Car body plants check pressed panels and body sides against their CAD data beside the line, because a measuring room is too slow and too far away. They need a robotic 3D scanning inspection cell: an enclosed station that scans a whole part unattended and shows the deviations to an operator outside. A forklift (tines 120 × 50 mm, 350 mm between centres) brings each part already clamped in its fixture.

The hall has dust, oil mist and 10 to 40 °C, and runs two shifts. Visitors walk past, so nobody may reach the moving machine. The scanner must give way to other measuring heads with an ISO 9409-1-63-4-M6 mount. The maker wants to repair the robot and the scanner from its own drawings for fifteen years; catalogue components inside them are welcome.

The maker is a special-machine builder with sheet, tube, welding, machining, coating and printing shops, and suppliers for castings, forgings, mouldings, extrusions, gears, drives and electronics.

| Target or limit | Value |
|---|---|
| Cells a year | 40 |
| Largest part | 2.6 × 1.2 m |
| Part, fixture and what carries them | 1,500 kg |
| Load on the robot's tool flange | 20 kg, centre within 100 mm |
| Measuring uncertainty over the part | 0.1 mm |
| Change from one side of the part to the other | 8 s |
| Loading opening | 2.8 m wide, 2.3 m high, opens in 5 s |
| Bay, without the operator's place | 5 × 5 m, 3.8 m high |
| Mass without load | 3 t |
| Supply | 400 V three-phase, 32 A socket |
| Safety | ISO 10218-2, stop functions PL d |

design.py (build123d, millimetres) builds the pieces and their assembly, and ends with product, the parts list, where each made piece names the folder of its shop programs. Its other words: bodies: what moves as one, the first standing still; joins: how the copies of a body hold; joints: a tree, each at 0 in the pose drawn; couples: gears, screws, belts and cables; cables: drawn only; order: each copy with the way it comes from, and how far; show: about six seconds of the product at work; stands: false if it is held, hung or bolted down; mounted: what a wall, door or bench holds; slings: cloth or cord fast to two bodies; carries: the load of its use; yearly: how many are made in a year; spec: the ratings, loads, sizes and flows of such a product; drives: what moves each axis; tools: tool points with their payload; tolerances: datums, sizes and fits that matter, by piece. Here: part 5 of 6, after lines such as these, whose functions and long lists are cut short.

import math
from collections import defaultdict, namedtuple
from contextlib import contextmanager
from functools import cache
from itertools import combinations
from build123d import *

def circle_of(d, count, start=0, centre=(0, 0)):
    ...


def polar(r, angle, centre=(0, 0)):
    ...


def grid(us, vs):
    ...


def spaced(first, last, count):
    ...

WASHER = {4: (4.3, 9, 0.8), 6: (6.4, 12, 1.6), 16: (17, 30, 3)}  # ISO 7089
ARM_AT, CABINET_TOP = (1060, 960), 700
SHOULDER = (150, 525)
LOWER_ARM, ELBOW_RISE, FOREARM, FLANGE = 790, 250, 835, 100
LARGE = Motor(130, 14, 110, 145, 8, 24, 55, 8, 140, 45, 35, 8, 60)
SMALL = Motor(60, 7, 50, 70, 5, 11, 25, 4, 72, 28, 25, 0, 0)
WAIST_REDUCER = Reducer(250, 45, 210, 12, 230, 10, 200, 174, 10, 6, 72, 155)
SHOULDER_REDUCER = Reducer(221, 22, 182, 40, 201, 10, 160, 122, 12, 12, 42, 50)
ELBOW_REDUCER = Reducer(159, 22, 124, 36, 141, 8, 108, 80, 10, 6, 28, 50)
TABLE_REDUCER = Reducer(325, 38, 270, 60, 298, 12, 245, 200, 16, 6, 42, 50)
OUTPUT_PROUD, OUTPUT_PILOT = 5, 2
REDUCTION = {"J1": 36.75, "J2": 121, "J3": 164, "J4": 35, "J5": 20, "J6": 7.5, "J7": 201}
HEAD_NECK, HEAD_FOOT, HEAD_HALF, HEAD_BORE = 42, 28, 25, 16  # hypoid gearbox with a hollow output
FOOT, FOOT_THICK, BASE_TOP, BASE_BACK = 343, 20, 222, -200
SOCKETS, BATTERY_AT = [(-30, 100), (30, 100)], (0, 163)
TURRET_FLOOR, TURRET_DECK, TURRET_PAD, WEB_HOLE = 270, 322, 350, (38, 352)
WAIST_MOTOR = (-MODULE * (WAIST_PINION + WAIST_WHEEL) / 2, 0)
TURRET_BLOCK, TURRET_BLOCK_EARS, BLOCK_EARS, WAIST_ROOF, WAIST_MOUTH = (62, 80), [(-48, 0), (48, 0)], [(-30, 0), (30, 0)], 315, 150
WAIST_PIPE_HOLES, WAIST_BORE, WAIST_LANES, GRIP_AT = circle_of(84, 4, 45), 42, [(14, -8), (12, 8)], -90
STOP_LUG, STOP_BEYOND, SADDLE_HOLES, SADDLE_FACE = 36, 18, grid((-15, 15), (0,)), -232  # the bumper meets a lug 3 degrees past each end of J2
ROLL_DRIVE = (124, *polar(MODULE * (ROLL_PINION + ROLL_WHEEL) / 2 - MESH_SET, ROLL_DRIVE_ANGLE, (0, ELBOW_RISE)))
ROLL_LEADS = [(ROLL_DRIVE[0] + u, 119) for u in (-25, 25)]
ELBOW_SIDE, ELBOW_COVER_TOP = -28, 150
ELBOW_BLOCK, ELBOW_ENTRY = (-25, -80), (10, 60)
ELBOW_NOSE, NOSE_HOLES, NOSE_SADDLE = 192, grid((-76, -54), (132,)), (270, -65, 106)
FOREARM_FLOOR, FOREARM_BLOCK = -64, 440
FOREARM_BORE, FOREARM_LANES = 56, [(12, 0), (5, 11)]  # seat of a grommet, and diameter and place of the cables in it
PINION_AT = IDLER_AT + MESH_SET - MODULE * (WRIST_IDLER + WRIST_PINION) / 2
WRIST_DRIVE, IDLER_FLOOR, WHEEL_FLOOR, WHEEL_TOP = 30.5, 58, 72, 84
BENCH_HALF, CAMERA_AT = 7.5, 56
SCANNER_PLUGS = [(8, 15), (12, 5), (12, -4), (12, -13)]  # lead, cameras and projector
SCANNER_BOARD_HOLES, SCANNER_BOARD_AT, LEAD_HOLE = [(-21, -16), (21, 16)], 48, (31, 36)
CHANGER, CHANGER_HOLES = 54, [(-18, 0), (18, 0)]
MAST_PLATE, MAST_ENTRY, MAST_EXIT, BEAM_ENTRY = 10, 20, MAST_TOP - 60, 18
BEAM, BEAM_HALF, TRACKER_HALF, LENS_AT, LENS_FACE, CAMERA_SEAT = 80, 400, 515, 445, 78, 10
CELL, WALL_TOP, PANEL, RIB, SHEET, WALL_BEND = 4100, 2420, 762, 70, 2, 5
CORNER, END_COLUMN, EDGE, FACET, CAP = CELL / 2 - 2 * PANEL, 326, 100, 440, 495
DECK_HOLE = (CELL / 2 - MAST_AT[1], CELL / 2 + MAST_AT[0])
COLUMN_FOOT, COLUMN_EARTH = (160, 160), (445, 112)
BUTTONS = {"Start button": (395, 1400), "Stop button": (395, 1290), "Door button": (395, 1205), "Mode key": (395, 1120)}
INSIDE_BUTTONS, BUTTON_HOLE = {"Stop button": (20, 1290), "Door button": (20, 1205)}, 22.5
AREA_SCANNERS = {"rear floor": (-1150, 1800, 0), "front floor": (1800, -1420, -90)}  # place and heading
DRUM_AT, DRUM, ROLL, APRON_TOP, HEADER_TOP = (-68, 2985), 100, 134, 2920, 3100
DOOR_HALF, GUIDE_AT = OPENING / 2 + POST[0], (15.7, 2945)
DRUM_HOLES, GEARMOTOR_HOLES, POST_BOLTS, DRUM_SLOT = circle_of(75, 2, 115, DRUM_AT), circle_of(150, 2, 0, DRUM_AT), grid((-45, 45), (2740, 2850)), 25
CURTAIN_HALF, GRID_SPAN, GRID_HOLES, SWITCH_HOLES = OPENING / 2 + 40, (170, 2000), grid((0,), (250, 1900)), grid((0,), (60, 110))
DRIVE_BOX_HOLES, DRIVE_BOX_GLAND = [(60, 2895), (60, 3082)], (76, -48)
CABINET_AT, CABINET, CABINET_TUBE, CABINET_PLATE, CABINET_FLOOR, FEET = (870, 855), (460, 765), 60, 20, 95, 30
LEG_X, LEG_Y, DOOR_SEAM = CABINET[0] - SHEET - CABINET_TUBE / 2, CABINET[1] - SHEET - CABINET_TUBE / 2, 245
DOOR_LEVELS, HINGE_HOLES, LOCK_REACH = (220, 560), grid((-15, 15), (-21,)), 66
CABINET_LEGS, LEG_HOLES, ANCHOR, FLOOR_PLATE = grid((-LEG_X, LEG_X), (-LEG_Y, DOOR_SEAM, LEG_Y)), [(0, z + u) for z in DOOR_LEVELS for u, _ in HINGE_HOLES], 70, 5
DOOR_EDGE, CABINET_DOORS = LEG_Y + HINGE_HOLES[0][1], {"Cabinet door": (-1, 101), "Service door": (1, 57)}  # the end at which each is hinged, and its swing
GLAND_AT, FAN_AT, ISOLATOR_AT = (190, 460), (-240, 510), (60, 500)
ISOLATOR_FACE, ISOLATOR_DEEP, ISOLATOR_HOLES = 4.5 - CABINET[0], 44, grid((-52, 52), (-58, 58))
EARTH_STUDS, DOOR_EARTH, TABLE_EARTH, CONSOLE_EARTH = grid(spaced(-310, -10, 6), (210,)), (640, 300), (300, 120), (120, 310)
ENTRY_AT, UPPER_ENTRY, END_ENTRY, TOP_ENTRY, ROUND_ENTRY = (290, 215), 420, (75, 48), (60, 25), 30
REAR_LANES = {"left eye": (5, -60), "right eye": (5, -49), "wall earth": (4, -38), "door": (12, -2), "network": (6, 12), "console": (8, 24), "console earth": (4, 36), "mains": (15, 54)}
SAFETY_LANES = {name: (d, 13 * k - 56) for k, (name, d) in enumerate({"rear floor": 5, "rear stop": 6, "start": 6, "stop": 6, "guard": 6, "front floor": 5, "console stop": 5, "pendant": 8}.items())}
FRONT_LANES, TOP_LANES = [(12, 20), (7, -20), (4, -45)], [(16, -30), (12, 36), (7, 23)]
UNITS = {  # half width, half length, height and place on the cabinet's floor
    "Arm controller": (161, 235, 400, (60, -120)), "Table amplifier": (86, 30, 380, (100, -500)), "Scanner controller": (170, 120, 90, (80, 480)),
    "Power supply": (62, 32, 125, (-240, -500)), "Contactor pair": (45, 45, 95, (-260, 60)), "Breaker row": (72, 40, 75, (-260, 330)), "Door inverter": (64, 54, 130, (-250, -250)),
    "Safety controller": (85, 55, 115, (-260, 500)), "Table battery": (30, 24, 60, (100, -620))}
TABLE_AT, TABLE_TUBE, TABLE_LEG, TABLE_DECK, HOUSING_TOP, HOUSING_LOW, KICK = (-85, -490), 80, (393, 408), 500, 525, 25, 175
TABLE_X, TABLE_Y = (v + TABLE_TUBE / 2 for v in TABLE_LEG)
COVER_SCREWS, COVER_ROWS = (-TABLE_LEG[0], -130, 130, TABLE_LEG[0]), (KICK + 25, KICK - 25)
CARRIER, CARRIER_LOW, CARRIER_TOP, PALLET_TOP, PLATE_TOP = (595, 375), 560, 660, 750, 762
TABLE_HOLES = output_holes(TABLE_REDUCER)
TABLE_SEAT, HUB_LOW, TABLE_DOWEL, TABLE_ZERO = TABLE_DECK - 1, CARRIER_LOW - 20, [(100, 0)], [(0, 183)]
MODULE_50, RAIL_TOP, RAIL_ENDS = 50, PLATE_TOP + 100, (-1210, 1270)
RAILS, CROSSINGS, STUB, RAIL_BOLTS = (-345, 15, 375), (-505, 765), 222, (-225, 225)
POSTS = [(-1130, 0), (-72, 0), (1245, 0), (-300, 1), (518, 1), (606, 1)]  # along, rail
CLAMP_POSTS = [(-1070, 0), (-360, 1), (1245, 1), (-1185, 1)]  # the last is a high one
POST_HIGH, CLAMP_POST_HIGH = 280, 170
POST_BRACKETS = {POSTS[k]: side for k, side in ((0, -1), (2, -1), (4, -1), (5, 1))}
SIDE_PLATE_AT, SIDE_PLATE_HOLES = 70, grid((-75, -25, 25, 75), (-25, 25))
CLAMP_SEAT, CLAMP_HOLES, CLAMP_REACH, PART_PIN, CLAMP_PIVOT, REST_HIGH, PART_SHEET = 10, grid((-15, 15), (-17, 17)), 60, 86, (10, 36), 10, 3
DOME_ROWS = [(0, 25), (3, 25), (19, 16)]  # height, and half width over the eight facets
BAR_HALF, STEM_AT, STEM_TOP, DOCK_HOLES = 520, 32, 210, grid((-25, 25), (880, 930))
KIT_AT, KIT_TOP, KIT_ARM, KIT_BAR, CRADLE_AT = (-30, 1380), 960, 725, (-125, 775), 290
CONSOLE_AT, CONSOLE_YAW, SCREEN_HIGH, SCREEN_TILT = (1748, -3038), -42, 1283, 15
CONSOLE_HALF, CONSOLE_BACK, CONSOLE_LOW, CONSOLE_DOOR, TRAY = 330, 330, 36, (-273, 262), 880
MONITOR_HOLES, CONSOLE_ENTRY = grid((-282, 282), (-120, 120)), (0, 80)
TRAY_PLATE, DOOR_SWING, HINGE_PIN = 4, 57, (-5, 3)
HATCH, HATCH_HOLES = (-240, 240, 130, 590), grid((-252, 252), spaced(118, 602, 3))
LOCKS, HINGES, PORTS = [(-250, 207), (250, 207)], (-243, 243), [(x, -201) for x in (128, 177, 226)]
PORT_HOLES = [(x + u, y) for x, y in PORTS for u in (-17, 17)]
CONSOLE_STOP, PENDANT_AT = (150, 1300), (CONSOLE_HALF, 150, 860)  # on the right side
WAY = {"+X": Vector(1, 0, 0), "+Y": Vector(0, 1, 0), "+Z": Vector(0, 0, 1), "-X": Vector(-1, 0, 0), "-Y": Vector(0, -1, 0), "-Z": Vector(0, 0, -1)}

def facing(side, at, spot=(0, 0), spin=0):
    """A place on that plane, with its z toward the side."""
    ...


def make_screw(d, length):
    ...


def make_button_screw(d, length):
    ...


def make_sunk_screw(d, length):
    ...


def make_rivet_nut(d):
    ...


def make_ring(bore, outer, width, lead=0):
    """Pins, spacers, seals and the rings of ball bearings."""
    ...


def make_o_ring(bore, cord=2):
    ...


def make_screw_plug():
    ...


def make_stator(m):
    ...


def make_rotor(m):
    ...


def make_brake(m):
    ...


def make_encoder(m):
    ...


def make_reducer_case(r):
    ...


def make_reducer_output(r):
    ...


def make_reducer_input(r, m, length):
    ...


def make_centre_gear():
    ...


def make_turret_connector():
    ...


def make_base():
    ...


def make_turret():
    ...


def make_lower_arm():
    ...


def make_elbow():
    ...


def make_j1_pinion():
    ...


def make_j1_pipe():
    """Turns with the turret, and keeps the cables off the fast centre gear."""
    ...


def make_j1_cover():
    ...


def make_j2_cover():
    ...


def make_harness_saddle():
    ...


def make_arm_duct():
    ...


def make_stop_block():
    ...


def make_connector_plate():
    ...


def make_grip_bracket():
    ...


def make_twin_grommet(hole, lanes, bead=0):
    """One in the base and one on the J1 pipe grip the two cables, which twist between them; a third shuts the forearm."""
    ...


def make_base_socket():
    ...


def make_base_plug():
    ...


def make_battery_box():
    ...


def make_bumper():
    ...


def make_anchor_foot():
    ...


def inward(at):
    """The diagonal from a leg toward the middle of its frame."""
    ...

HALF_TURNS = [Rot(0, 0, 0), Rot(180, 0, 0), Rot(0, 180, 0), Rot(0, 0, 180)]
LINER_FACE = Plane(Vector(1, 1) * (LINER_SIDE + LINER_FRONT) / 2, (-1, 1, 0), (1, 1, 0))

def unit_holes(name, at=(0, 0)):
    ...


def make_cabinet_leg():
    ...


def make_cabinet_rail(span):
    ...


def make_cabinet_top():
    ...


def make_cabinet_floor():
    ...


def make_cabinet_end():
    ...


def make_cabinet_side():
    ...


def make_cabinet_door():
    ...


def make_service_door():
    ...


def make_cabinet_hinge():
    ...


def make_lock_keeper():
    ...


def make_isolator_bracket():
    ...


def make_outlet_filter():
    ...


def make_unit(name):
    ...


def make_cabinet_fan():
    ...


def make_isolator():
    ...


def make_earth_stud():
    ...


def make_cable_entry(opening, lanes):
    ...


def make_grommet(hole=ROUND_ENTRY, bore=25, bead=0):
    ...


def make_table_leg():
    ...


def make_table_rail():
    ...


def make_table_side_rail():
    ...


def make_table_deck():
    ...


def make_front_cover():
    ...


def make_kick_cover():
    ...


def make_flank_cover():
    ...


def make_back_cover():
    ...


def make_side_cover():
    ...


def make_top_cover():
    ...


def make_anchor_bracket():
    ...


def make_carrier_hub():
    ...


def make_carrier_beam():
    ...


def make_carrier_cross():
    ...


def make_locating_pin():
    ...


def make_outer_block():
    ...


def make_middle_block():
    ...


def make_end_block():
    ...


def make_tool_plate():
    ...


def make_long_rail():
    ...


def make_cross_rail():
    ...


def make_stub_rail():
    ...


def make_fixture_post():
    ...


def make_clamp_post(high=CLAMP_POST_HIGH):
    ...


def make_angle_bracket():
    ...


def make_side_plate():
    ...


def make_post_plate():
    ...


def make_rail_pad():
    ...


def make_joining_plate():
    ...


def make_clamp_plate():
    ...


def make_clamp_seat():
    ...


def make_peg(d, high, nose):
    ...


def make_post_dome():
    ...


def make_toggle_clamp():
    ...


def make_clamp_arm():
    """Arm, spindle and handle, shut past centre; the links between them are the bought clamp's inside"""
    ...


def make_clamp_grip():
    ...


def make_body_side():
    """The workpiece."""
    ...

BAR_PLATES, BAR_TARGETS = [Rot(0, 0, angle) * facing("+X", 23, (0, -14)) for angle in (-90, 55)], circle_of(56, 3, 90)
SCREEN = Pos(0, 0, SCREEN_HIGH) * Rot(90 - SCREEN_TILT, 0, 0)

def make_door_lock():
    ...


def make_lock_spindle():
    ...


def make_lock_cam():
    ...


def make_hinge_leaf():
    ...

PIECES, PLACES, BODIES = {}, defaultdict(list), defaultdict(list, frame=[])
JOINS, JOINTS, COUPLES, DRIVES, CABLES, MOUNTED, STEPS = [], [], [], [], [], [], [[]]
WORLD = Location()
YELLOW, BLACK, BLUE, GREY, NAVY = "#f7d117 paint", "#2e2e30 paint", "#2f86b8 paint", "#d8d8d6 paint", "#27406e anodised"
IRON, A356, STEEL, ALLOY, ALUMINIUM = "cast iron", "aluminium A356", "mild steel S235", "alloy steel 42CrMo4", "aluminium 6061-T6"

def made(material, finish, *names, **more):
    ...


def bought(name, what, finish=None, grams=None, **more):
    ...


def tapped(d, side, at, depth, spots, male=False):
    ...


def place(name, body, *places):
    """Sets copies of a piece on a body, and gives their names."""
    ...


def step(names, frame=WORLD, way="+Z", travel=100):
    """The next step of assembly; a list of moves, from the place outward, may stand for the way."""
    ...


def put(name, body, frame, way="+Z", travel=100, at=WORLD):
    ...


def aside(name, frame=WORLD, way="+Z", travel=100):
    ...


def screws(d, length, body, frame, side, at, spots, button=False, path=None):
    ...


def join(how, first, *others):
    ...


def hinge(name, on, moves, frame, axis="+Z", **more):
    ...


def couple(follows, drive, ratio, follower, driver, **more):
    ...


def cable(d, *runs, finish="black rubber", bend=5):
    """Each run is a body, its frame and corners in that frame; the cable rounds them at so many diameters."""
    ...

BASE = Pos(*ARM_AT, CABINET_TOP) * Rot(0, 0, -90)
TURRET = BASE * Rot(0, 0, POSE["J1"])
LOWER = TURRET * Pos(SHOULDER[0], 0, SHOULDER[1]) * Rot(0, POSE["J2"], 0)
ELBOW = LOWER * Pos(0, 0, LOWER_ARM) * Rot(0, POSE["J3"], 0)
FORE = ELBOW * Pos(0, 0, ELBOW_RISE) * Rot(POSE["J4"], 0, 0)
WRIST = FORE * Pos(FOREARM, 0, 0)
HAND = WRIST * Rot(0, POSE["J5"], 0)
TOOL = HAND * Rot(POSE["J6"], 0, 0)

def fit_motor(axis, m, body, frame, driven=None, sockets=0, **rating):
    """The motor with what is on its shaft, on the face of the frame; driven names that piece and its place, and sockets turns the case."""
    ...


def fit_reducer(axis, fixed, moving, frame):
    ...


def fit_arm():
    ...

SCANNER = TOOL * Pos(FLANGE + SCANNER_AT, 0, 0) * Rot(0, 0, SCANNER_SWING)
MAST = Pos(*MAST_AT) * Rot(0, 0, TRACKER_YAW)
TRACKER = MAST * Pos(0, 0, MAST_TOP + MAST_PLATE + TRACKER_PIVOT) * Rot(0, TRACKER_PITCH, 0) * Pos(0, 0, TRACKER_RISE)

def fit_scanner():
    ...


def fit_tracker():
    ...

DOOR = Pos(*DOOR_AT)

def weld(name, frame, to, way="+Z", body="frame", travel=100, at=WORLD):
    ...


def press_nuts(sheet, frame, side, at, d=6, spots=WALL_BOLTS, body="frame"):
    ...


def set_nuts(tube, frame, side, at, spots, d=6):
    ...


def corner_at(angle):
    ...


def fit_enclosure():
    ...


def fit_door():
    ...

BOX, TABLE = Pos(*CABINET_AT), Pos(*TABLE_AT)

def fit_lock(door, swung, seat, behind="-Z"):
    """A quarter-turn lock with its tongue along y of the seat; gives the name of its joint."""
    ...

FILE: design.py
def fit_cabinet():
    with aside("cabinet"):
        top, rows = put("Cabinet top", "frame", BOX), (-LEG_Y, DOOR_SEAM, LEG_Y)
        legs = {at: weld("Cabinet leg", BOX * Pos(*at), top, "-Z") for at in CABINET_LEGS}
        low = FEET + CABINET_TUBE / 2
        weld("Cabinet cross", BOX, [legs[-LEG_X, DOOR_SEAM], legs[LEG_X, DOOR_SEAM], top], "+Y", at=facing("+X", -LEG_X, (DOOR_SEAM, CABINET_TOP - CABINET_PLATE - CABINET_TUBE / 2)))
        crosses = [weld("Cabinet cross", BOX, [legs[-LEG_X, y], legs[LEG_X, y]], "-Z", at=facing("+X", -LEG_X, (y, low))) for y in rows]
        for x in (-LEG_X, LEG_X):
            for name, a, b in zip(("Cabinet long rail", "Cabinet short rail"), rows, rows[1:]):
                weld(name, BOX, [legs[x, a], legs[x, b]], "-Z", at=facing("+Y", a, (x, low)))
        floor = weld("Cabinet floor", BOX, crosses, "+Y", travel=1600)
        join("weld", floor, *(put("Earth stud", "frame", BOX * Pos(*at, CABINET_FLOOR), travel=30) for at in EARTH_STUDS))
        MOUNTED.extend(weld("Anchor foot", BOX * Pos(*at) * Rot(0, 0, inward(at)), leg, "-Z") for at, leg in legs.items())
        ends = {way: weld("Cabinet end", BOX * Pos(0, at), [legs[-LEG_X, y], legs[LEG_X, y]], way) for y, at, way in ((LEG_Y, CABINET[1] - SHEET, "+Y"), (-LEG_Y, -CABINET[1], "-Y"))}
        weld("Cabinet side", BOX, [legs[LEG_X, y] for y in rows], "+X")
        weld("Isolator bracket", BOX, legs[-LEG_X, DOOR_SEAM], "-X")
        for end, _ in CABINET_DOORS.values():
            weld("Lock keeper", BOX * Pos(0, DOOR_SEAM + end * (CABINET_TUBE / 2 + 9)), legs[-LEG_X, DOOR_SEAM], "-X")
    join("press", top, put("Top grommet", "frame", BOX * Pos(*GLAND_AT, CABINET_TOP)))
    for way, end in ends.items():
        for name, level in zip(("Rear grommet", "Upper grommet") if way == "+Y" else ("Front grommet", "Outlet filter"), (ENTRY_AT[1], UPPER_ENTRY)):
            join("press", end, put(name, "frame", BOX * facing(way, CABINET[1] * WAY[way].Y, (ENTRY_AT[0], level))))
    for name, (*_, at) in UNITS.items():
        put(name, "frame", BOX * Pos(*at, CABINET_FLOOR), [(0, -160, 0)] * (name == "Arm controller") + [(-800, 0, 0)])
        screws(5, 8, "frame", BOX, "+Z", CABINET_FLOOR + 3, unit_holes(name, at), path=[(0, 0, 500), (-800, 0, 0)])
    put("Isolator", "frame", recess := BOX * facing("-X", ISOLATOR_FACE, ISOLATOR_AT), travel=120)
    screws(4, 8, "frame", recess, "+Z", 3 - ISOLATOR_DEEP, ISOLATOR_HOLES, button=True)
    for name, (end, swing) in CABINET_DOORS.items():
        swung = name.lower()
        set_nuts(legs[-LEG_X, end * LEG_Y], BOX * Pos(0, end * LEG_Y), "-X", SHEET - CABINET[0], LEG_HOLES)
        seats, catches = ([BOX * facing("-X", -CABINET[0], (y, z), 90 * end) for z in DOOR_LEVELS] for y in (end * DOOR_EDGE, DOOR_SEAM + end * LOCK_REACH))
        with aside(swung, BOX, [(0, 20 * end, 0), (-150, 0, 0)]):
            door = put(name, swung, BOX)
            weld("Earth stud", BOX * facing("+X", SHEET - CABINET[0], (end * DOOR_EARTH[0], DOOR_EARTH[1])), door, body=swung)
            for seat in seats:
                join("weld", door, step(place("Cabinet hinge", "frame", seat) + place("Hinge leaf", swung, seat), seat)[1])
            locks = [fit_lock(door, swung, seat) for seat in catches]
            if end * FAN_AT[0] > 0:
                put("Cabinet fan", swung, BOX * facing("+X", SHEET - CABINET[0], FAN_AT))
                screws(4, 10, swung, BOX, "-X", -CABINET[0], circle_of(148, 4, 45, FAN_AT), button=True)
        for seat in seats:
            screws(6, 20, "frame", seat, "+Z", 2, HINGE_HOLES, button=True)
        hinge(swung, "frame", swung, seats[0] * Pos(0, *HINGE_PIN), "+X", range=[0, swing], after=dict.fromkeys(locks, 90), holds_by="hand")


def fit_table():
    (x, y), r = TABLE_LEG, TABLE_REDUCER
    with aside("turntable", TABLE, "-Y", 300):
        deck = put("Table deck", "frame", TABLE)
        legs = {at: weld("Table leg", TABLE * Pos(*at), deck, "-Z") for at in grid((-x, x), (-y, y))}
        for s in (-1, 1):
            weld("Table rail", TABLE, [legs[-x, s * y], legs[x, s * y]], "-Z", travel=220, at=facing("+X", 0, (s * y, KICK)))
            weld("Table side rail", TABLE, [legs[s * x, -y], legs[s * x, y]], "-Z", travel=220, at=facing("+Y", 0, (s * x, KICK)))
        MOUNTED.extend(weld("Anchor foot", TABLE * Pos(*at) * Rot(0, 0, inward(at)), leg, "-Z") for at, leg in legs.items())
        weld("Earth stud", TABLE * facing("-Z", TABLE_DECK - 20, TABLE_EARTH), deck, travel=500)
        covers = [weld(name, TABLE, deck, way) for name, way in (("Side cover", "-X"), ("Back cover", "+Y"), ("Flank cover", "-Y"))]
        weld("Top cover", TABLE, covers)
        MOUNTED.append(weld("Anchor bracket", TABLE, covers[0], "-X"))
        fit_reducer("J7", "frame", "table", [TABLE * Pos(0, 0, TABLE_SEAT)] * 2)
        fit_motor("J7", LARGE, "frame", TABLE * Pos(0, 0, TABLE_SEAT - r.sunk - 25), driven=("J7 reducer input", WORLD), rated=1900, peak=5700, speed=30)
    for tube, along in ((legs[-x, -y], [-x]), ("Table rail-1", COVER_SCREWS[1:3]), (legs[x, -y], [x])):
        set_nuts(tube, TABLE, "-Y", -TABLE_Y, grid(along, COVER_ROWS))
    for name, row in zip(("Front cover", "Kick cover"), COVER_ROWS):
        put(name, "frame", TABLE, "-Y")
        screws(6, 16, "frame", TABLE, "-Y", -TABLE_Y - SHEET, grid(COVER_SCREWS, (row,)), button=True)
    hinge("J7", "frame", "table", TABLE, range=[-180, 180])
    couple("J7 rotor", "J7", REDUCTION["J7"], "J7 reducer input-1", "J7 reducer output-1", unit=True)
    level, (length, width) = (CARRIER_LOW + CARRIER_TOP) / 2, CARRIER
    join("press", "J7 reducer output-1", put("Dowel 10x30", "table", TABLE * Pos(*TABLE_DOWEL[0], HUB_LOW + OUTPUT_PILOT - 15)))
    with aside("carrier"):
        hub = put("Carrier hub", "table", TABLE)
        inner = [weld("Carrier cross", TABLE, hub, body="table", at=facing("-Y", 0, (u, level))) for u in (-150, 150)]
        beams = [weld("Carrier beam", TABLE, inner, body="table", at=facing("+X", 0, (v, level))) for v in (-width, width)]
        for s, beam in zip((-1, 1), beams):
            cross = weld("Carrier cross", TABLE, beams, body="table", at=facing("-Y", 0, (s * (length - 25), level)))
            weld("Carrier cross", TABLE, cross, body="table", at=facing("-Y", 0, (s * (length + 25), level)))
            weld("Locating pin", TABLE * Pos(0, s * width, CARRIER_TOP), beam, body="table")
    screws(16, 45, "table", TABLE, "+Z", CARRIER_LOW, TABLE_HOLES)
    level = (CARRIER_TOP + PALLET_TOP) / 2
    with aside("tool plate"):
        top = put("Tool plate", "table", TABLE)
        for s, beam in zip((-1, 1), beams):
            join("rests", beam, weld("Middle block", TABLE, top, "-Z", "table", at=facing("+X", 0, (s * width, level))))
            for turn in (Rot(0, 0, 0), Rot(0, 0, 180)):
                weld("Outer block", TABLE * turn, top, "-Z", "table", at=facing("+X", length - 160, (s * width, level)))
                weld("End block", TABLE * turn, top, "-Z", "table", at=facing("-Y", 60 - width, (s * (length + 25), level)))


# ---------------------------------------------------------------- fixture, calibration kit and console
KIT, CONSOLE = Pos(*KIT_AT), Pos(*CONSOLE_AT) * Rot(0, 0, CONSOLE_YAW)
made("aluminium 6063-T6", NAVY, "Long rail", "Cross rail", "Stub rail", "Fixture post", "Clamp post", "High clamp post")
made(ALUMINIUM, "#35508f anodised", "Post plate", "Joining plate", "Side plate", "Clamp plate", "Clamp seat", "Rail pad")
made("PA12", "#77797c paint", "Post dome")
made(ALUMINIUM, "aluminium", "Kit foot", "Kit gusset")
made("aluminium 6063-T6", "aluminium", "Kit column", "Kit arm")
made(STEEL, BLACK, "Console body", "Console front", "Console base", "Console door", "Console hatch", "Keyboard tray", "Pendant holster")
for piece, finish, grams in (("Toggle clamp", "zinc steel", 110), ("Clamp arm", "zinc steel", 110), ("Clamp grip", "#d8402e plastic", 10)):
    bought(piece, "toggle clamp 1 kN with flanged base, self-locking past centre", finish, grams)
bought("Rest button", "hardened rest button 16x10 with ground shank 8 s6", "steel", 18)
bought("Part pin", "hardened locating pin 12 with ground shank 8 s6", "steel", 22)
bought("Angle bracket", "die-cast gusset bracket 45x45 for slotted profile", "#35508f paint", 70)
bought("Profile cap", "end cap 50x50 for slotted profile", "black plastic", 10)
bought("Sunk screw M12x30", "ISO10642 M12x30", "blackened steel")
bought("Calibration bar", f"carbon fibre tube 40x36, {2 * BAR_HALF} long", "black plastic", 390)
bought("Body side", "car body side pressing, the customer's workpiece", "blackened steel", 22000, prop=True)
bought("Monitor", "panel-mount monitor 22 inch, USB-C 20 V 30 W", "#3c3c3e paint", 6500, threads=tapped(4, "-Z", -8, 7, MONITOR_HOLES))
bought("Monitor glass", "panel-mount monitor 22 inch, USB-C 20 V 30 W", "#b4c8dc plastic", 600)
bought("Keyboard", "USB keyboard", "#3a3c40 plastic", 800)
bought("Wrist rest", "self-adhesive wrist rest", "dark grey plastic", 200)
for piece in ("Door lock", "Lock spindle"):
    bought(piece, "quarter-turn lock with detents and spring clip", "black paint", 25, threads=tapped(4, "-Z", -22.8, 9, [(0, 0)]) * (piece == "Lock spindle"))
for piece in ("Door hinge", "Cabinet hinge", "Hinge leaf"):
    bought(piece, "cabinet hinge with weld-on leaf", "black paint", 30, material=STEEL)
bought("Door stay", "webbing check strap 16", "black fabric", 10, material="fabric")
bought("Lock cam", "tongue for quarter-turn lock, square 8", "zinc steel", 15)
bought("USB port", "panel USB socket with cap", "black plastic", 15)
bought("Pendant", "teach pendant 24 V 10 W with emergency stop and three-position enabling switch", "dark grey plastic", 1300)
bought("Computer", "workstation 230 V 500 W", "black paint", 12000)


def fit_clamp_seat(name, frame, bolts, clamp=0):
    """The seat, with a rest under the clamp's spindle; gives the clamp's place."""
    seat, top = put(name, "table", frame), frame * Pos(0, clamp, CLAMP_SEAT)
    step(place("Sunk screw M12x30", "table", *(frame * Pos(0, v, CLAMP_SEAT) for v in bolts)), frame, travel=35)
    join("press", seat, put("Rest button", "table", top * Pos(-CLAMP_REACH, 0)))
    return top


def fit_clamp(frame):
    arm = f"clamp {len(PLACES['Toggle clamp']) + 1}"
    unit = step(place("Toggle clamp", "table", frame) + place("Clamp arm", arm, frame) + place("Clamp grip", arm, frame), frame, travel=30)
    screws(6, 12, "table", frame, "+Z", 3, CLAMP_HOLES)
    hinge(arm, "table", arm, frame * facing("+Y", 0, CLAMP_PIVOT), range=[0, 80], holds_by=unit[:2])


def fit_bracket(corner):
    put("Angle bracket", "table", corner, (0.707107, 0, 0.707107), 30)
    screws(6, 25, "table", corner, "+Z", 6, [(25, 0)], button=True, path=[(0, 0, 80)])
    screws(6, 25, "table", corner, "+X", 6, [(0, 25)], button=True, path=[(80, 0, 0)])


def fit_fixture():
    level, clamps = PLATE_TOP + MODULE_50, []
    for y in RAILS:
        put("Long rail", "table", TABLE, at=facing("+X", 0, (y, level)))
    step(place("Rail pad", "table", *(TABLE * Pos(*at, RAIL_TOP) for at in grid(RAIL_BOLTS, RAILS))))
    screws(12, 120, "table", TABLE, "+Z", RAIL_TOP + 8, grid(RAIL_BOLTS, RAILS))
    for x in CROSSINGS:
        for y, name in zip(RAILS, ("Stub rail", "Cross rail", "Cross rail")):
            put(name, "table", TABLE, at=facing("-Y", y, (x, level)))
        step(place("Joining plate", "table", *(TABLE * Pos(x, y, RAIL_TOP) for y in RAILS)))
        screws(6, 25, "table", TABLE, "+Z", RAIL_TOP + 6, [(x, y + v) for y, v in grid(RAILS, (-50, 0, 50))][:-1], button=True)
        for y, s, z in [(y, s, level + v) for y in RAILS for s, v in grid((1,) if y == RAILS[0] else (1, -1), (-25, 25))]:
            fit_bracket(TABLE * facing("-Y", y - 25, (x + 25 * s, z), 90 - 90 * s))
        clamps.append(fit_clamp_seat("Clamp plate", TABLE * facing("-Y", RAILS[0] - 25 - STUB, (x, level)), (-25, 25), -25))
    for y in RAILS[:2]:
        put("Side plate", "table", side := TABLE * facing("-Y", y - 25, (SIDE_PLATE_AT, level)), travel=20)
        screws(6, 25, "table", side, "+Z", 6, SIDE_PLATE_HOLES, button=True)
    (low, wide), (top, narrow) = DOME_ROWS[1:]
    facet = Pos((wide + narrow) / 2, 0, POST_HIGH + (low + top) / 2) * Rot(0, math.degrees(math.atan2(top - low, wide - narrow)), 0)
    for x, k in POSTS + CLAMP_POSTS:
        high = (x, k) == CLAMP_POSTS[-1]
        post = put("Fixture post" if (x, k) in POSTS else "High clamp post" if high else "Clamp post", "table", foot := TABLE * Pos(x, RAILS[k], RAIL_TOP))
        put("Post plate", "table", foot * facing("-Y", -25), travel=20)
        screws(6, 25, "table", foot, "-Y", -31, grid((0,), (-75, -25, 25, 75)), button=True)
        if (x, k) in POST_BRACKETS:
            fit_bracket(foot * Rot(0, 0, 90 - 90 * POST_BRACKETS[x, k]) * Pos(25, 0))
        if (x, k) in POSTS:
            join("glue", post, dome := put("Post dome", "table", foot * Pos(0, 0, POST_HIGH)))
            join("glue", dome, *step(place("Table target", "table", *(foot * Rot(0, 0, a) * facet for a in range(0, 360, 45))), travel=20))
        else:
            clamps.append(fit_clamp_seat("Clamp seat", foot * Pos(0, 0, POST_HIGH if high else CLAMP_POST_HIGH) * Rot(0, 0, -90), (0,)))
            if (x, k) in CLAMP_POSTS[1:3]:  # one pin in a hole of the pressing and one in a slot
                join("press", f"Clamp seat-{len(PLACES['Clamp seat'])}", put("Part pin", "table", clamps[-1] * Pos(-PART_PIN, 0)))
    part = put("Body side", "table", TABLE, travel=500)
    JOINS.extend([part, rail, "rests"] for rail in ("Stub rail-1", "Stub rail-2", "Long rail-2", "Long rail-3"))
    for seat in clamps:
        fit_clamp(seat)


def fit_kit():
    ends = (("+X", 1), ("-X", -1))
    with aside("calibration stand"):
        MOUNTED.append(foot := put("Kit foot", "frame", KIT))
        column = weld("Kit column", KIT * Rot(0, 0, 90), foot)
        for x in (-40, 40):
            weld("Kit gusset", KIT * Pos(x, 0), [foot, column], "-Y")
        put("Kit arm", "frame", KIT, "-Y", at=facing("+X", 0, (-50, KIT_ARM)))
        screws(6, 60, "frame", KIT, "-Y", -65, grid((-25, 25), (KIT_ARM,)))
        cradles = step(place("Kit cradle", "frame", *(KIT * Pos(x, 0) for x in (-CRADLE_AT, CRADLE_AT))), KIT, "-Y")
        spots = grid((-CRADLE_AT, CRADLE_AT), (KIT_ARM,))
        step(place("Washer M6", "frame", *(KIT * facing("-Y", -81, spot) for spot in spots)), KIT, "-Y")
        screws(6, 25, "frame", KIT, "-Y", -81 - WASHER[6][2], spots, button=True)
        join("press", "Kit arm-1", *(put("Profile cap", "frame", KIT * facing(side, s * (CRADLE_AT + 40), (-50, KIT_ARM))) for side, s in ends))
        put("Kit dock", "frame", KIT, "-Y")
        step(place("Washer M6", "frame", *(KIT * facing("-Y", -39, spot) for spot in DOCK_HOLES)), KIT, "-Y")
        screws(6, 35, "frame", KIT, "-Y", -39 - WASHER[6][2], DOCK_HOLES)
    with aside("calibration bar", KIT, [(0, 0, 30), (0, -150, 0)]):
        bar = put("Calibration bar", "frame", KIT * facing("+X", 0, KIT_BAR))
        join("glue", bar, put("Bar stem", "frame", KIT * Pos(0, *KIT_BAR), "+X", BAR_HALF + 150))
        put("Changer plate", "frame", top := KIT * Pos(0, *KIT_BAR) * Pos(0, STEM_AT, STEM_TOP + 14))
        step(place("Shell screw", "frame", *(top * Pos(*h, 20) for h in CHANGER_HOLES)), top)
        for side, s in ends:
            join("glue", bar, cap := put("Bar end", "frame", end := KIT * facing(side, BAR_HALF * s, KIT_BAR, 90 - 90 * s)))
            for seat in BAR_PLATES:
                join("glue", cap, *step(place("Table target", "frame", *(end * seat * Pos(*at, 7) for at in BAR_TARGETS)), end * seat, travel=20))
    JOINS.extend([bar, cradle, "rests"] for cradle in cradles)


def from_inside(high, deep):
    drop = (SCREEN * Pos(0, high, deep - 90)).position.Z - TRAY - 25
    return [(0, 0, -90), (0, *polar(-drop, SCREEN_TILT)), (0, *polar(600, 90 + SCREEN_TILT))]


def fit_console():
    face, swung = CONSOLE * SCREEN, "console door"
    with aside("console"):
        with aside("console shell"):
            base = put("Console base", "frame", CONSOLE)
            # The lugs point outward, so that the anchors are reached beside the base
            MOUNTED.extend(weld("Anchor foot", CONSOLE * Pos(x, y) * Rot(0, 0, 180 * (x < 0)), base, "-Z") for x, y in grid((-310, 310), (-200, 310)))
            weld("Earth stud", CONSOLE * Pos(*CONSOLE_EARTH, CONSOLE_LOW), base)
            body = weld("Console body", CONSOLE, base)
            press_nuts(body, CONSOLE, "-Y", CONSOLE_BACK - SHEET, 4, HATCH_HOLES)
            front = weld("Console front", CONSOLE, [body, base], "-Y", travel=420)
            tray = weld("Keyboard tray", CONSOLE, [front, body], "-Y", travel=420)
            holster = weld("Pendant holster", CONSOLE * Pos(*PENDANT_AT), body, "+X")
            with aside(swung, face):
                press_nuts(door := put("Console door", swung, face), face, "-Z", -10, 3, PORT_HOLES, swung)
            for x in HINGES:
                seat = face * Pos(x, CONSOLE_DOOR[0], -8)
                for half, to in zip(step(place("Door hinge", "frame", seat) + place("Hinge leaf", swung, seat), seat), (front, door)):
                    join("weld", to, half)
        join("glue", *step(place("Monitor", swung, face) + place("Monitor glass", swung, face), face))
        for spot in MONITOR_HOLES:
            screws(4, 8, swung, face, "-Z", -10, [spot], path=from_inside(spot[1], -10))
        locks = [fit_lock(door, swung, face * Pos(*at, -8), from_inside(at[1], -30)) for at in LOCKS]
        STEPS[-1].append({"put": place("Door stay", "frame", face), "in_place": "threaded"})
        JOINS.extend(["Door stay-1", end, "glue"] for end in (door, front))  # its ends sit on weld studs
        hinge(swung, "frame", swung, face * Pos(0, CONSOLE_DOOR[0], -8) * Pos(0, *HINGE_PIN), "+X", range=[0, DOOR_SWING], after=dict.fromkeys(locks, 90), holds_by="hand")
        step(place("USB port", swung, *(face * Pos(*at, -8) for at in PORTS)), face)
        screws(3, 6, swung, face, "+Z", -6, PORT_HOLES, button=True)
        join("press", body, put("Grommet", "frame", CONSOLE * facing("+Y", CONSOLE_BACK, CONSOLE_ENTRY)))
        join("clamp", body, put("Stop button", "frame", CONSOLE * facing("+X", CONSOLE_HALF, CONSOLE_STOP)))
        join("rests", holster, put("Pendant", "frame", CONSOLE * Pos(*PENDANT_AT), [(0, 0, 70), (100, 0, 0)]))
        join("rests", base, put("Computer", "frame", CONSOLE * Pos(0, 200, CONSOLE_LOW), [(0, 0, HATCH[2] - 20), (0, 300, 0)]))
        put("Console hatch", "frame", CONSOLE, "+Y")
        screws(4, 6, "frame", CONSOLE, "+Y", CONSOLE_BACK + SHEET, HATCH_HOLES, button=True)
        join("glue", tray, put("Wrist rest", "frame", CONSOLE * Pos(0, 0, TRAY)))
        join("rests", tray, put("Keyboard", "frame", CONSOLE * Pos(-65, -200, TRAY)))


SLEEVE, EARTH, LUG = "#9a9c9e plastic", "green plastic", 15
bought("Mains plug", "plug IEC 60309 400 V 32 A, three phases, neutral and earth", "#c0281e plastic", 280)


def terminal(name, along, level):
    """From the socket on top of a cabinet unit up to a level."""
    _, _, high, (x, y) = UNITS[name]
    return [(x + along, y, CABINET_FLOOR + high + 3), (x + along, y, level)]


def earth(k, level):
    x, y = EARTH_STUDS[k]
    return [(x + LUG, y, CABINET_FLOOR + 5), (x + LUG, y, level)]


def wire_cabinet():
    def inside(d, *corners, **more):
        cable(d, ("frame", BOX, *corners), **more)

    def link(d, source, start, target, end, level):
        inside(d, *terminal(source, start, level), *terminal(target, end, level)[::-1])

    back, (y, z), (lane, level) = ISOLATOR_FACE + 100, ISOLATOR_AT, ENTRY_AT
    inside(12, (back, y - 6, z - 20), (-290, y - 6, z - 20), *terminal("Breaker row", -38, z - 20)[::-1])
    inside(4, (back, y - 22, z - 25), (-330, y - 22, z - 25), *earth(0, 200)[::-1], finish=EARTH)
    for stud, (name, (end, _)) in zip((1, 5), CABINET_DOORS.items()):  # each door's leads hang in a loop at its hinges
        at, high = end * (DOOR_EARTH[0] + LUG), DOOR_EARTH[1]
        cable(4, ("frame", BOX, *earth(stud, high), (-340, at, high), (-380, at, high - 130)), (name.lower(), BOX, (-420, at, high), (SHEET + 5 - CABINET[0], at, high)), finish=EARTH)
    link(12, "Breaker row", -14, "Contactor pair", -21, 330)
    link(8, "Breaker row", 10, "Power supply", -30, 370)
    link(12, "Contactor pair", 21, "Arm controller", -95, 570)
    link(8, "Breaker row", 22, "Door inverter", -30, 390)
    link(10, "Arm controller", -10, "Table amplifier", -45, 560)
    link(5, "Arm controller", 8, "Table amplifier", -20, 545)
    link(5, "Arm controller", -35, "Door inverter", 0, 545)
    link(6, "Arm controller", -55, "Scanner controller", -75, 550)
    link(5, "Power supply", 30, "Arm controller", -75, 545)
    inside(5, *terminal("Power supply", 15, 270), (-200, 300, 270), *terminal("Scanner controller", -100, 270)[::-1])
    link(3, "Table battery", 0, "Table amplifier", 0, 520)
    for along, unit, end, high in ((-50, "Power supply", 0, 260), (-43, "Contactor pair", -6, 250), (-36, "Contactor pair", 6, 250), (-29, "Door inverter", 15, 275), (-22, "Arm controller", 30, 560)):
        link(5, "Safety controller", along, unit, end, high)
    cable(4, ("frame", BOX, *terminal("Power supply", -15, 480), (-340, -670, 480), (-390, -670, 350)), ("cabinet door", BOX, (-440, -650, 400), (-440, FAN_AT[0] - 45, 400), (-440, FAN_AT[0] - 45, FAN_AT[1] - 60)))

    def to_table(at, start):
        return "frame", BOX, *start, (lane + at, -600, start[-1][2]), (lane + at, -600, level), (lane + at, -900, level)

    for (d, at), s, along in zip(FRONT_LANES, (1, -1), (20, 45)):
        cable(d, to_table(at, terminal("Table amplifier", along, 550 + 10 * s)), ("frame", TABLE, (450, 54 * s, 235), (200, 54 * s, 222), (14, 54 * s, 222)))
    cable(4, to_table(FRONT_LANES[2][1], [*earth(4, 300), (245, 170, 300)]), ("frame", TABLE * Pos(LUG, 0), (480, TABLE_EARTH[1], 260), (*TABLE_EARTH, 300), (*TABLE_EARTH, TABLE_DECK - 25)), finish=EARTH)
    for (d, at), unit, along in zip(TOP_LANES, ("Arm controller", "Arm controller", "Scanner controller"), (65, 95, -50)):
        cable(d, ("frame", BOX, *terminal(unit, along, 585)), ("frame", BASE, (-355, at, -115), (-355, at, 100), (BASE_BACK - 86, at, 100)))

def wire_enclosure():
    def by_wall(name):
        """Distance from the cell's middle, and height, of a lane under the walls' ducts."""
        d, at = (REAR_LANES | SAFETY_LANES)[name]
        return CELL / 2 - 118 - 0.15 * at, d / 2 + (17 if name in SAFETY_LANES else 3)

    def outside(name, start, *runs, corners=1, **more):
        """Out of the cabinet's end, across the floor, and on round so many corners of its lane."""
        (d, at), (far, z) = (REAR_LANES | SAFETY_LANES)[name], by_wall(name)
        x, level, drop = ENTRY_AT[0] + at, *((UPPER_ENTRY, 900) if name in SAFETY_LANES else (ENTRY_AT[1], 860))
        lane = [(CABINET_AT[0] + x, far, z), (2 * PANEL, far, z), (far, 2 * PANEL, z), (far, -2 * PANEL, z)]
        cable(d, ("frame", BOX, *start, (x, 600, start[-1][2]), (x, 670, level), (x, drop, level), (x, drop, z)), ("frame", WORLD, *lane[:corners]), *runs, **more)

    def to_console(name, start, side, *end):
        far, z = by_wall(name)
        outside(name, start, ("frame", WORLD, (far, -1300, z), (2100 + side, -1400, z), (2100 + side, -2600, z)), ("frame", CONSOLE, *end), corners=3, finish=EARTH if "earth" in name else "black rubber")

    def safety(name):
        return terminal("Safety controller", 27 + 0.7 * SAFETY_LANES[name][1], UPPER_ENTRY)

    column, (x, y), (w, h) = corner_at(90), DECK_HOLE, ISOLATOR_AT
    plug = facing("-Y", 1150, (CELL / 2 + 60, 36))
    put("Mains plug", "frame", WORLD, at=plug)
    outside("mains", [(ISOLATOR_FACE + 100, w + 16, h + 20), (-200, w + 16, h + 20), (-200, 330, 420), (344, 330, 420)],
            ("frame", WORLD, (1400, 1780, 10), (1800, 1300, 10), (CELL / 2 + 60, 1300, 10)), ("frame", plug, (0, 0, 0)), corners=0)
    outside("wall earth", [*earth(2, 300), (240, 290, 300)], ("frame", corner_at(180) * Pos(*COLUMN_EARTH), (LUG, 0, 5), (LUG, 0, CAP - 5)), finish=EARTH)

    def outer(name):
        return "frame", column, (100, *BUTTONS[name]), (40, *BUTTONS[name])

    def inner(name, corner=column):
        return "frame", corner * LINER_FACE.location, (*INSIDE_BUTTONS[name], -90), (*INSIDE_BUTTONS[name], -40)

    def bridge(source, target):
        """From the back of one button to that of the next."""
        (body, frame, *a), (_, other, *b) = source, target
        cable(4, (body, Pos(0, 0, -6) * frame, *a[::-1]), (body, Pos(0, 0, 6) * other, *b))

    for name, corner, side, button, level in (("start", column, -7, outer("Start button"), 1360), ("stop", column, 7, outer("Stop button"), 1250), ("rear stop", corner_at(180), 0, inner("Stop button", corner_at(180)), 1100)):
        outside(name, safety(name), ("frame", corner, (x + 5, y + side, 20), (x + 5, y + side, 900), (x - 110, y, level)), button, corners=4 if corner is column else 2)
    for source, target in ((outer("Start button"), outer("Door button")), (outer("Door button"), outer("Mode key")), (outer("Stop button"), inner("Stop button")),
                           *((inner("Stop button", corner_at(a)), inner("Door button", corner_at(a))) for a in (90, 180))):
        bridge(source, target)
    for name, (u, v, turn) in AREA_SCANNERS.items():
        far, z = by_wall(name)
        outside(name, safety(name), ("frame", Pos(u, v) * Rot(0, 0, turn), (0, far - max(u, v), z), (0, 55, z)), corners=3 if turn else 1)
    box = DOOR * Pos(DOOR_HALF + 8 + DRIVE_BOX_GLAND[0], DRIVE_BOX_GLAND[1])
    outside("door", [*terminal("Door inverter", 30, 440), (-220, 250, 440), (288, 250, 440)], ("frame", column, (x - 5, y, 9), (x - 5, y, 2480)), ("frame", box, (0, 0, 2480), (0, 0, DRUM_AT[1] - 330)), corners=4)
    outside("guard", safety("guard"), ("frame", column, (x + 8, y, 20), (x + 8, y, 2465)), ("frame", box, (0, 9, 2465), (0, 9, DRUM_AT[1] - 330)), corners=4)
    notch = polar(128, DRUM_SLOT, DRUM_AT)
    for s, (inset_by, top) in grid((1, -1), ((11, GRID_SPAN[1]), (28, 130))):
        post = s * (DOOR_HALF - inset_by)
        cable(4, ("frame", DOOR, (post, 0, top), (post, 0, 2400), (post, 60, 2600), (post, *notch), (DOOR_HALF + 84, *notch), (DOOR_HALF + 84, DRUM_AT[0] + 60, DRUM_AT[1] + 40)))
    for name, start, u, end in (("network", terminal("Scanner controller", 100, 330), -8, [(-8, 290, 80)]), ("console", [*terminal("Breaker row", 34, 350), (300, 330, 350)], 0, [(0, 290, 80)]),
                                ("console earth", [*earth(3, 310), (320, 290, 310)], 8, [(8, CONSOLE_EARTH[1], 80), *((CONSOLE_EARTH[0] - LUG, CONSOLE_EARTH[1], z) for z in (80, CONSOLE_LOW + 5))])):
        to_console(name, start, u, (u, 430, 80), *end)
    to_console("console stop", safety("console stop"), -16, (0, 430, 88), (0, 305, 88), (0, 305, 700), (CONSOLE_HALF - 15, 300, 760), (CONSOLE_HALF - 15, 300, 950), (230, 290, 1300), (230, *CONSOLE_STOP), (CONSOLE_HALF - 40, *CONSOLE_STOP))
    spare = [(*polar(260, 120 - 60 * k, (700, 300)), 5 + 1.5 * k) for k in range(17)]  # enough to carry the pendant round the cell
    to_console("pendant", safety("pendant"), 18, *spare, (CONSOLE_HALF + 33, 300, 200), *((CONSOLE_HALF + 33, y, PENDANT_AT[2] + 50) for y in (300, PENDANT_AT[1] + 75)))
    for name, turn, side in zip(("left eye", "right eye"), HALF_TURNS, (3.5, -3.5)):
        far, z = by_wall(name)
        outside(name, terminal("Scanner controller", 30 + 3 * side, 280), ("frame", WORLD, (-2 * PANEL - 20, far, z)),
                ("frame", MAST, (0, side, z), (0, side, MAST_EXIT), (-130, side, MAST_EXIT)),
                ("frame", TRACKER * turn, (-130, 3.5, 0), (-15, 3.5, 0), (-20, LENS_AT, 21), (22, LENS_AT, 21), (32, LENS_AT, 15)))
        cable(2, ("frame", TRACKER * turn, (44, LENS_AT, -15), (54, LENS_AT, -21), (LENS_FACE, LENS_AT, -21)))
    top, gap, face = CONSOLE_LOW + 420, CONSOLE_HALF - 15, CONSOLE * SCREEN

    def riser(y):
        return "frame", CONSOLE, (180, y, top), (180, y, 600), (gap, y, 720), (gap, y, 910)

    cable(8, riser(260), ("frame", CONSOLE, (260, 260, 1450), (200, 130, 1450)), ("console door", face, (200, -60, -130), (200, -60, -62)))
    cable(4, riser(140), ("frame", CONSOLE, (-65, 60, TRAY + 12), (-65, -100, TRAY + 12)))
    for k, port in enumerate(PORTS):
        cable(4, riser(230 - 30 * k), ("frame", CONSOLE, (port[0], 230, 1250)), ("console door", face, (*port, -80), (*port, -22)))


def wire_arm():
    (x, y), top, middle = TURRET_BLOCK, TURRET_DECK + 30, TURRET_DECK + 17
    for (d, at), (socket, level) in zip(WAIST_LANES, SOCKETS):
        cable(d, ("frame", BASE, (BASE_BACK + 12, socket, level), (GRIP_AT - 30, at, level), (0, at, level)),
              ("turret", TURRET, (-at, 0, 300), (-at, 0, 440), (x - 20 - at, y + 8, 440), (x - 20 - at, y + 8, top)))
    cable(3, ("frame", BASE, (-130, 20, BATTERY_AT[1] - 17.5), (-130, 20, 118), (BASE_BACK + 12, 30, 118)))
    for d, s in ((8, -1), (6, 1)):
        cable(d, ("turret", TURRET, (x + 3, y + 6 * s, top), (x + 3, y + 6 * s, 450), (20, 10 + 8 * s, 500), (12, 10 * s, 570), (-42, 12 * s, 568), (-52, 50 * s, 550), (WAIST_MOTOR[0] + 14, 54 * s, 542)))
        cable(d, ("turret", TURRET, (x + 24 - 6 * s, y + 18, middle), (x + 24 - 6 * s, 135 + 8 * s, middle)),
              ("turret", TURRET * Pos(SHOULDER[0], 0, SHOULDER[1]), (4 + 16 * s, 135 + 6 * s, -186), (20 * s, 125, -76), (49 * s, 150, -53), (51 * s, 216, -55), (54 * s, 214, -15)), bend=3.1)
    (u, w), face, clear, (nose, _, under) = ELBOW_BLOCK, ELBOW_SIDE + 18, SADDLE_FACE - 8, NOSE_SADDLE
    # The shoulder's loop hangs outside the hub and comes in over the axis, so J2 doesn't wind it up
    cable(16, ("turret", TURRET, (x - 10, y - 18, middle), (x - 10, 20, middle), (WEB_HOLE[0], -40, WEB_HOLE[1]), (WEB_HOLE[0], -150, WEB_HOLE[1]), (-10, -285, 300), (100, -295, 320), (150, -280, 410)),
          ("lower arm", LOWER, (0, clear - 14, 0), (0, clear, 80), (0, clear, LOWER_ARM + 40)),
          ("elbow", ELBOW, (130, -240, 190), (nose, -170, under - 8), (nose, -10, under - 8), (215, *ELBOW_ENTRY), (105, *ELBOW_ENTRY), (95, 112, 10), (30, 100, -76), (u + 15, 70, w), (u + 15, face, w)), finish=SLEEVE, bend=3.3)
    cable(6, ("elbow", ELBOW, (u - 19, face, w + 4), (u - 19, 40, w + 4), (-60, 117, -70), (-60, 117, 38), (-11, 117, 38)))
    cable(5, ("elbow", ELBOW, (u - 11, face, w + 5), (u - 11, 70, w + 5), (0, 117, w), (0, 117, -43)))
    for k, (at, level) in enumerate(ROLL_LEADS):
        cable(5, ("elbow", ELBOW, (u - 11 - 7 * k, face, w - 5), (u - 11 - 7 * k, 105 + 8 * k, w - 5), (30, 118 + 8 * k, -66), (at, level, 50), (at, level, ROLL_DRIVE[2] - 6)))
    block = FOREARM_FLOOR + 18
    for (d, lane), side, end in zip(FOREARM_LANES, (0, 9), (-17, -7)):
        cable(d, ("elbow", ELBOW, (u, face, w - 3 + side), (u, 32 + side, w - 3 + side), (50, 35 + side, -66), (66, 40 + side, 36), (-10, 40 + side, 156), (-10, lane, ELBOW_RISE)),
              ("forearm", FORE, (FOREARM_BLOCK + end, lane, 0), (FOREARM_BLOCK + end, 0, block)))
    rear = FOREARM + PINION_AT - HEAD_NECK - SMALL.stator - SMALL.brake - 12
    for s, level in grid((-1, 1), (-25, 25)):
        cable(5, ("forearm", FORE, (FOREARM_BLOCK + 10 - level / 5, 4 * s, block), (FOREARM_BLOCK + 10 - level / 5, 4 * s, level), (495, s * WRIST_DRIVE, level), (rear, s * WRIST_DRIVE, level)))
    board, plugs = -BENCH_HALF - 6.6, [(u, SCANNER_BOARD_AT - v) for u, v in SCANNER_PLUGS]
    coil = [(x, *polar(7 * math.sin(math.pi * k / 8), 45 * k)) for k, x in enumerate(spaced(22, 90, 9))]  # a loose turn takes up the twist of J6
    cable(5, ("forearm", FORE, (FOREARM_BLOCK, 0, block), (FOREARM_BLOCK, 0, 38)), ("forearm", WRIST, (-260, 50, 37), (-131, 54, 35), (-129, 90, 32), (-70, 90, 8), (0, 91, 0)),
          ("wrist", HAND, (0, 0, 0)), ("flange", TOOL, *coil, (FLANGE + 35, 0, 0), (FLANGE + 90, -45, 40)), ("flange", SCANNER, (-70, *plugs[0]), (board, *plugs[0])), bend=3.4)
    for k, (at, end) in enumerate(((24, CAMERA_AT), (32, -CAMERA_AT), (46, -10))):
        cable(3, ("flange", SCANNER, (board, *plugs[k + 1]), (-27, *plugs[k + 1]), (-27, *polar(2, 120 * k, LEAD_HOLE)), (at, *polar(2, 120 * k, LEAD_HOLE)), (at, 27, end), (at, 17, end)))


for stage in (fit_cabinet, fit_table, fit_fixture, fit_arm, fit_scanner, fit_kit, fit_enclosure, fit_door, fit_tracker, fit_console, wire_cabinet, wire_enclosure, wire_arm):
    stage()


def copies(name, piece):
    return [where * piece for where in PLACES[name]]


if __name__ == "__main__":
    assembly = Compound(children=[
        *copies("Cabinet top", make_cabinet_top()),  # Cabinet top
        *copies("Cabinet leg", make_cabinet_leg()),  # Cabinet leg
        *copies("Cabinet cross", make_cabinet_rail(2 * LEG_X)),  # Cabinet cross
        *copies("Cabinet long rail", make_cabinet_rail(LEG_Y + DOOR_SEAM)),  # Cabinet long rail
        *copies("Cabinet short rail", make_cabinet_rail(LEG_Y - DOOR_SEAM)),  # Cabinet short rail
        *copies("Cabinet floor", make_cabinet_floor()),  # Cabinet floor
        *copies("Earth stud", make_earth_stud()),  # Earth stud
        *copies("Anchor foot", make_anchor_foot()),  # Anchor foot
        *copies("Cabinet end", make_cabinet_end()),  # Cabinet end
        *copies("Cabinet side", make_cabinet_side()),  # Cabinet side
        *copies("Isolator bracket", make_isolator_bracket()),  # Isolator bracket
        *copies("Lock keeper", make_lock_keeper()),  # Lock keeper
        *copies("Top grommet", make_cable_entry(TOP_ENTRY, TOP_LANES)),  # Top grommet
        *copies("Rear grommet", make_cable_entry(END_ENTRY, REAR_LANES.values())),  # Rear grommet
        *copies("Upper grommet", make_cable_entry(END_ENTRY, SAFETY_LANES.values())),  # Upper grommet
        *copies("Front grommet", make_cable_entry(END_ENTRY, FRONT_LANES)),  # Front grommet
        *copies("Outlet filter", make_outlet_filter()),  # Outlet filter
        *copies("Arm controller", make_unit("Arm controller")),  # Arm controller
        *copies("Screw M5x8", make_screw(5, 8)),  # Screw M5x8
        *copies("Table amplifier", make_unit("Table amplifier")),  # Table amplifier
        *copies("Scanner controller", make_unit("Scanner controller")),  # Scanner controller
        *copies("Power supply", make_unit("Power supply")),  # Power supply
        *copies("Contactor pair", make_unit("Contactor pair")),  # Contactor pair
        *copies("Breaker row", make_unit("Breaker row")),  # Breaker row
        *copies("Door inverter", make_unit("Door inverter")),  # Door inverter
        *copies("Safety controller", make_unit("Safety controller")),  # Safety controller
        *copies("Table battery", make_unit("Table battery")),  # Table battery
        *copies("Isolator", make_isolator()),  # Isolator
        *copies("Button screw M4x8", make_button_screw(4, 8)),  # Button screw M4x8
        *copies("Rivet nut M6", make_rivet_nut(6)),  # Rivet nut M6
        *copies("Cabinet door", make_cabinet_door()),  # Cabinet door
        *copies("Cabinet hinge", make_cabinet_hinge()),  # Cabinet hinge
        *copies("Hinge leaf", make_hinge_leaf()),  # Hinge leaf
        *copies("Door lock", make_door_lock()),  # Door lock
        *copies("Lock spindle", make_lock_spindle()),  # Lock spindle
        *copies("Lock cam", make_lock_cam()),  # Lock cam
        *copies("Washer M4", make_ring(*WASHER[4])),  # Washer M4
        *copies("Screw M4x8", make_screw(4, 8)),  # Screw M4x8
        *copies("Cabinet fan", make_cabinet_fan()),  # Cabinet fan
        *copies("Button screw M4x10", make_button_screw(4, 10)),  # Button screw M4x10
        *copies("Button screw M6x20", make_button_screw(6, 20)),  # Button screw M6x20
        *copies("Service door", make_service_door()),  # Service door
        *copies("Table deck", make_table_deck()),  # Table deck
        *copies("Table leg", make_table_leg()),  # Table leg
        *copies("Table rail", make_table_rail()),  # Table rail
        *copies("Table side rail", make_table_side_rail()),  # Table side rail
        *copies("Side cover", make_side_cover()),  # Side cover
        *copies("Back cover", make_back_cover()),  # Back cover
        *copies("Flank cover", make_flank_cover()),  # Flank cover
        *copies("Top cover", make_top_cover()),  # Top cover
        *copies("Anchor bracket", make_anchor_bracket()),  # Anchor bracket
        *copies("J7 reducer case", make_reducer_case(TABLE_REDUCER)),  # J7 reducer case
        *copies("J7 reducer output", make_reducer_output(TABLE_REDUCER)),  # J7 reducer output
        *copies("Screw M12x45", make_screw(12, 45)),  # Screw M12x45
        *copies("O ring 50", make_o_ring(50)),  # O ring 50
        *copies("O ring 110", make_o_ring(110)),  # O ring 110
        *copies("Large motor stator", make_stator(LARGE)),  # Large motor stator
        *copies("Large motor brake", make_brake(LARGE)),  # Large motor brake
        *copies("Large motor encoder", make_encoder(LARGE)),  # Large motor encoder
        *copies("Large motor rotor", make_rotor(LARGE)),  # Large motor rotor
        *copies("J7 reducer input", make_reducer_input(TABLE_REDUCER, LARGE, 115)),  # J7 reducer input
        *copies("Screw M8x60", make_screw(8, 60)),  # Screw M8x60
        *copies("Screw M8x30", make_screw(8, 30)),  # Screw M8x30
        *copies("Front cover", make_front_cover()),  # Front cover
        *copies("Button screw M6x16", make_button_screw(6, 16)),  # Button screw M6x16
        *copies("Kick cover", make_kick_cover()),  # Kick cover
        *copies("Dowel 10x30", make_ring(0, 10, 30, 0.5)),  # Dowel 10x30
        *copies("Carrier hub", make_carrier_hub()),  # Carrier hub
        *copies("Carrier cross", make_carrier_cross()),  # Carrier cross
        *copies("Carrier beam", make_carrier_beam()),  # Carrier beam
        *copies("Locating pin", make_locating_pin()),  # Locating pin
        *copies("Screw M16x45", make_screw(16, 45)),  # Screw M16x45
        *copies("Tool plate", make_tool_plate()),  # Tool plate
        *copies("Middle block", make_middle_block()),  # Middle block
        *copies("Outer block", make_outer_block()),  # Outer block
        *copies("End block", make_end_block()),  # End block
        *copies("Long rail", make_long_rail()),  # Long rail
        *copies("Rail pad", make_rail_pad()),  # Rail pad
        *copies("Screw M12x120", make_screw(12, 120)),  # Screw M12x120
        *copies("Stub rail", make_stub_rail()),  # Stub rail
        *copies("Cross rail", make_cross_rail()),  # Cross rail
        *copies("Joining plate", make_joining_plate()),  # Joining plate
        *copies("Button screw M6x25", make_button_screw(6, 25)),  # Button screw M6x25
        *copies("Angle bracket", make_angle_bracket()),  # Angle bracket
        *copies("Clamp plate", make_clamp_plate()),  # Clamp plate
        *copies("Sunk screw M12x30", make_sunk_screw(12, 30)),  # Sunk screw M12x30
        *copies("Rest button", make_peg(16, REST_HIGH, 0.5)),  # Rest button
        *copies("Side plate", make_side_plate()),  # Side plate
        *copies("Fixture post", make_fixture_post()),  # Fixture post
        *copies("Post plate", make_post_plate()),  # Post plate
        *copies("Post dome", make_post_dome()),  # Post dome
        *copies("Table target", make_ring(0, 12, 0.4)),  # Table target
        *copies("Clamp post", make_clamp_post()),  # Clamp post
        *copies("Clamp seat", make_clamp_seat()),  # Clamp seat
        *copies("Part pin", make_peg(11.95, 24, 3)),  # Part pin
        *copies("High clamp post", make_clamp_post(POST_HIGH)),  # High clamp post
        *copies("Body side", make_body_side()),  # Body side
        *copies("Toggle clamp", make_toggle_clamp()),  # Toggle clamp
        *copies("Clamp arm", make_clamp_arm()),  # Clamp arm
        *copies("Clamp grip", make_clamp_grip()),  # Clamp grip
        *copies("Screw M6x12", make_screw(6, 12)),  # Screw M6x12
        *copies("Base", make_base()),  # Base
        *copies("O ring 210", make_o_ring(210)),  # O ring 210
        *copies("J1 reducer case", make_reducer_case(WAIST_REDUCER)),  # J1 reducer case
        *copies("J1 reducer output", make_reducer_output(WAIST_REDUCER)),  # J1 reducer output
        *copies("J1 reducer input", make_centre_gear()),  # J1 reducer input
        *copies("Screw M10x50", make_screw(10, 50)),  # Screw M10x50
        *copies("O ring 155", make_o_ring(155)),  # O ring 155
        *copies("J1 pipe", make_j1_pipe()),  # J1 pipe
        *copies("Screw M4x12", make_screw(4, 12)),  # Screw M4x12
        *copies("Stop block", make_stop_block()),  # Stop block
        *copies("Screw M12x35", make_screw(12, 35)),  # Screw M12x35
        *copies("Turret", make_turret()),  # Turret
        *copies("Pipe seal", make_ring(55, 70, 8, 0.5)),  # Pipe seal
        *copies("Screw plug", make_screw_plug()),  # Screw plug
        *copies("Screw M16x25", make_screw(16, 25)),  # Screw M16x25
        *copies("Harness grommet", make_grommet(30, 16)),  # Harness grommet
        *copies("Screw M10x80", make_screw(10, 80)),  # Screw M10x80
        *copies("Washer M16", make_ring(*WASHER[16])),  # Washer M16
        *copies("Screw M16x40", make_screw(16, 40)),  # Screw M16x40
        *copies("Waist grommet", make_twin_grommet(WAIST_BORE, WAIST_LANES)),  # Waist grommet
        *copies("Connector plate", make_connector_plate()),  # Connector plate
        *copies("Grip bracket", make_grip_bracket()),  # Grip bracket
        *copies("Screw M6x16", make_screw(6, 16)),  # Screw M6x16
        *copies("Base socket", make_base_socket()),  # Base socket
        *copies("Base plug", make_base_plug()),  # Base plug
        *copies("Battery box", make_battery_box()),  # Battery box
        *copies("J1 pinion", make_j1_pinion()),  # J1 pinion
        *copies("Turret connector", make_turret_connector()),  # Turret connector
        *copies("J1 cover", make_j1_cover()),  # J1 cover
        *copies("Screw M5x16", make_screw(5, 16)),  # Screw M5x16
        *copies("O ring 182", make_o_ring(182)),  # O ring 182
        *copies("J2 reducer case", make_reducer_case(SHOULDER_REDUCER)),  # J2 reducer case
        *copies("J2 reducer output", make_reducer_output(SHOULDER_REDUCER)),  # J2 reducer output
        *copies("Screw M10x30", make_screw(10, 30)),  # Screw M10x30
        *copies("Lower arm", make_lower_arm()),  # Lower arm
        *copies("Bumper", make_bumper()),  # Bumper
        *copies("Screw M10x20", make_screw(10, 20)),  # Screw M10x20
        *copies("Screw M12x50", make_screw(12, 50)),  # Screw M12x50
        *copies("J2 reducer input", make_reducer_input(SHOULDER_REDUCER, LARGE, 130)),  # J2 reducer input
        *copies("J2 cover", make_j2_cover()),  # J2 cover
        *copies("Arm duct", make_arm_duct()),  # Arm duct
        *copies("Screw M5x10", make_screw(5, 10)),  # Screw M5x10
        *copies("Harness saddle", make_harness_saddle()),  # Harness saddle
        *copies("Elbow", make_elbow()),  # Elbow
        *copies("O ring 124", make_o_ring(124)),  # O ring 124
        *copies("J3 reducer case", make_reducer_case(ELBOW_REDUCER)),  # J3 reducer case
        *copies("J3 reducer output", make_reducer_output(ELBOW_REDUCER)),  # J3 reducer output
        *copies("Screw M8x25", make_screw(8, 25)),  # Screw M8x25
        *copies("Button screw M5x8", make_button_screw(5, 8)),  # Button screw M5x8
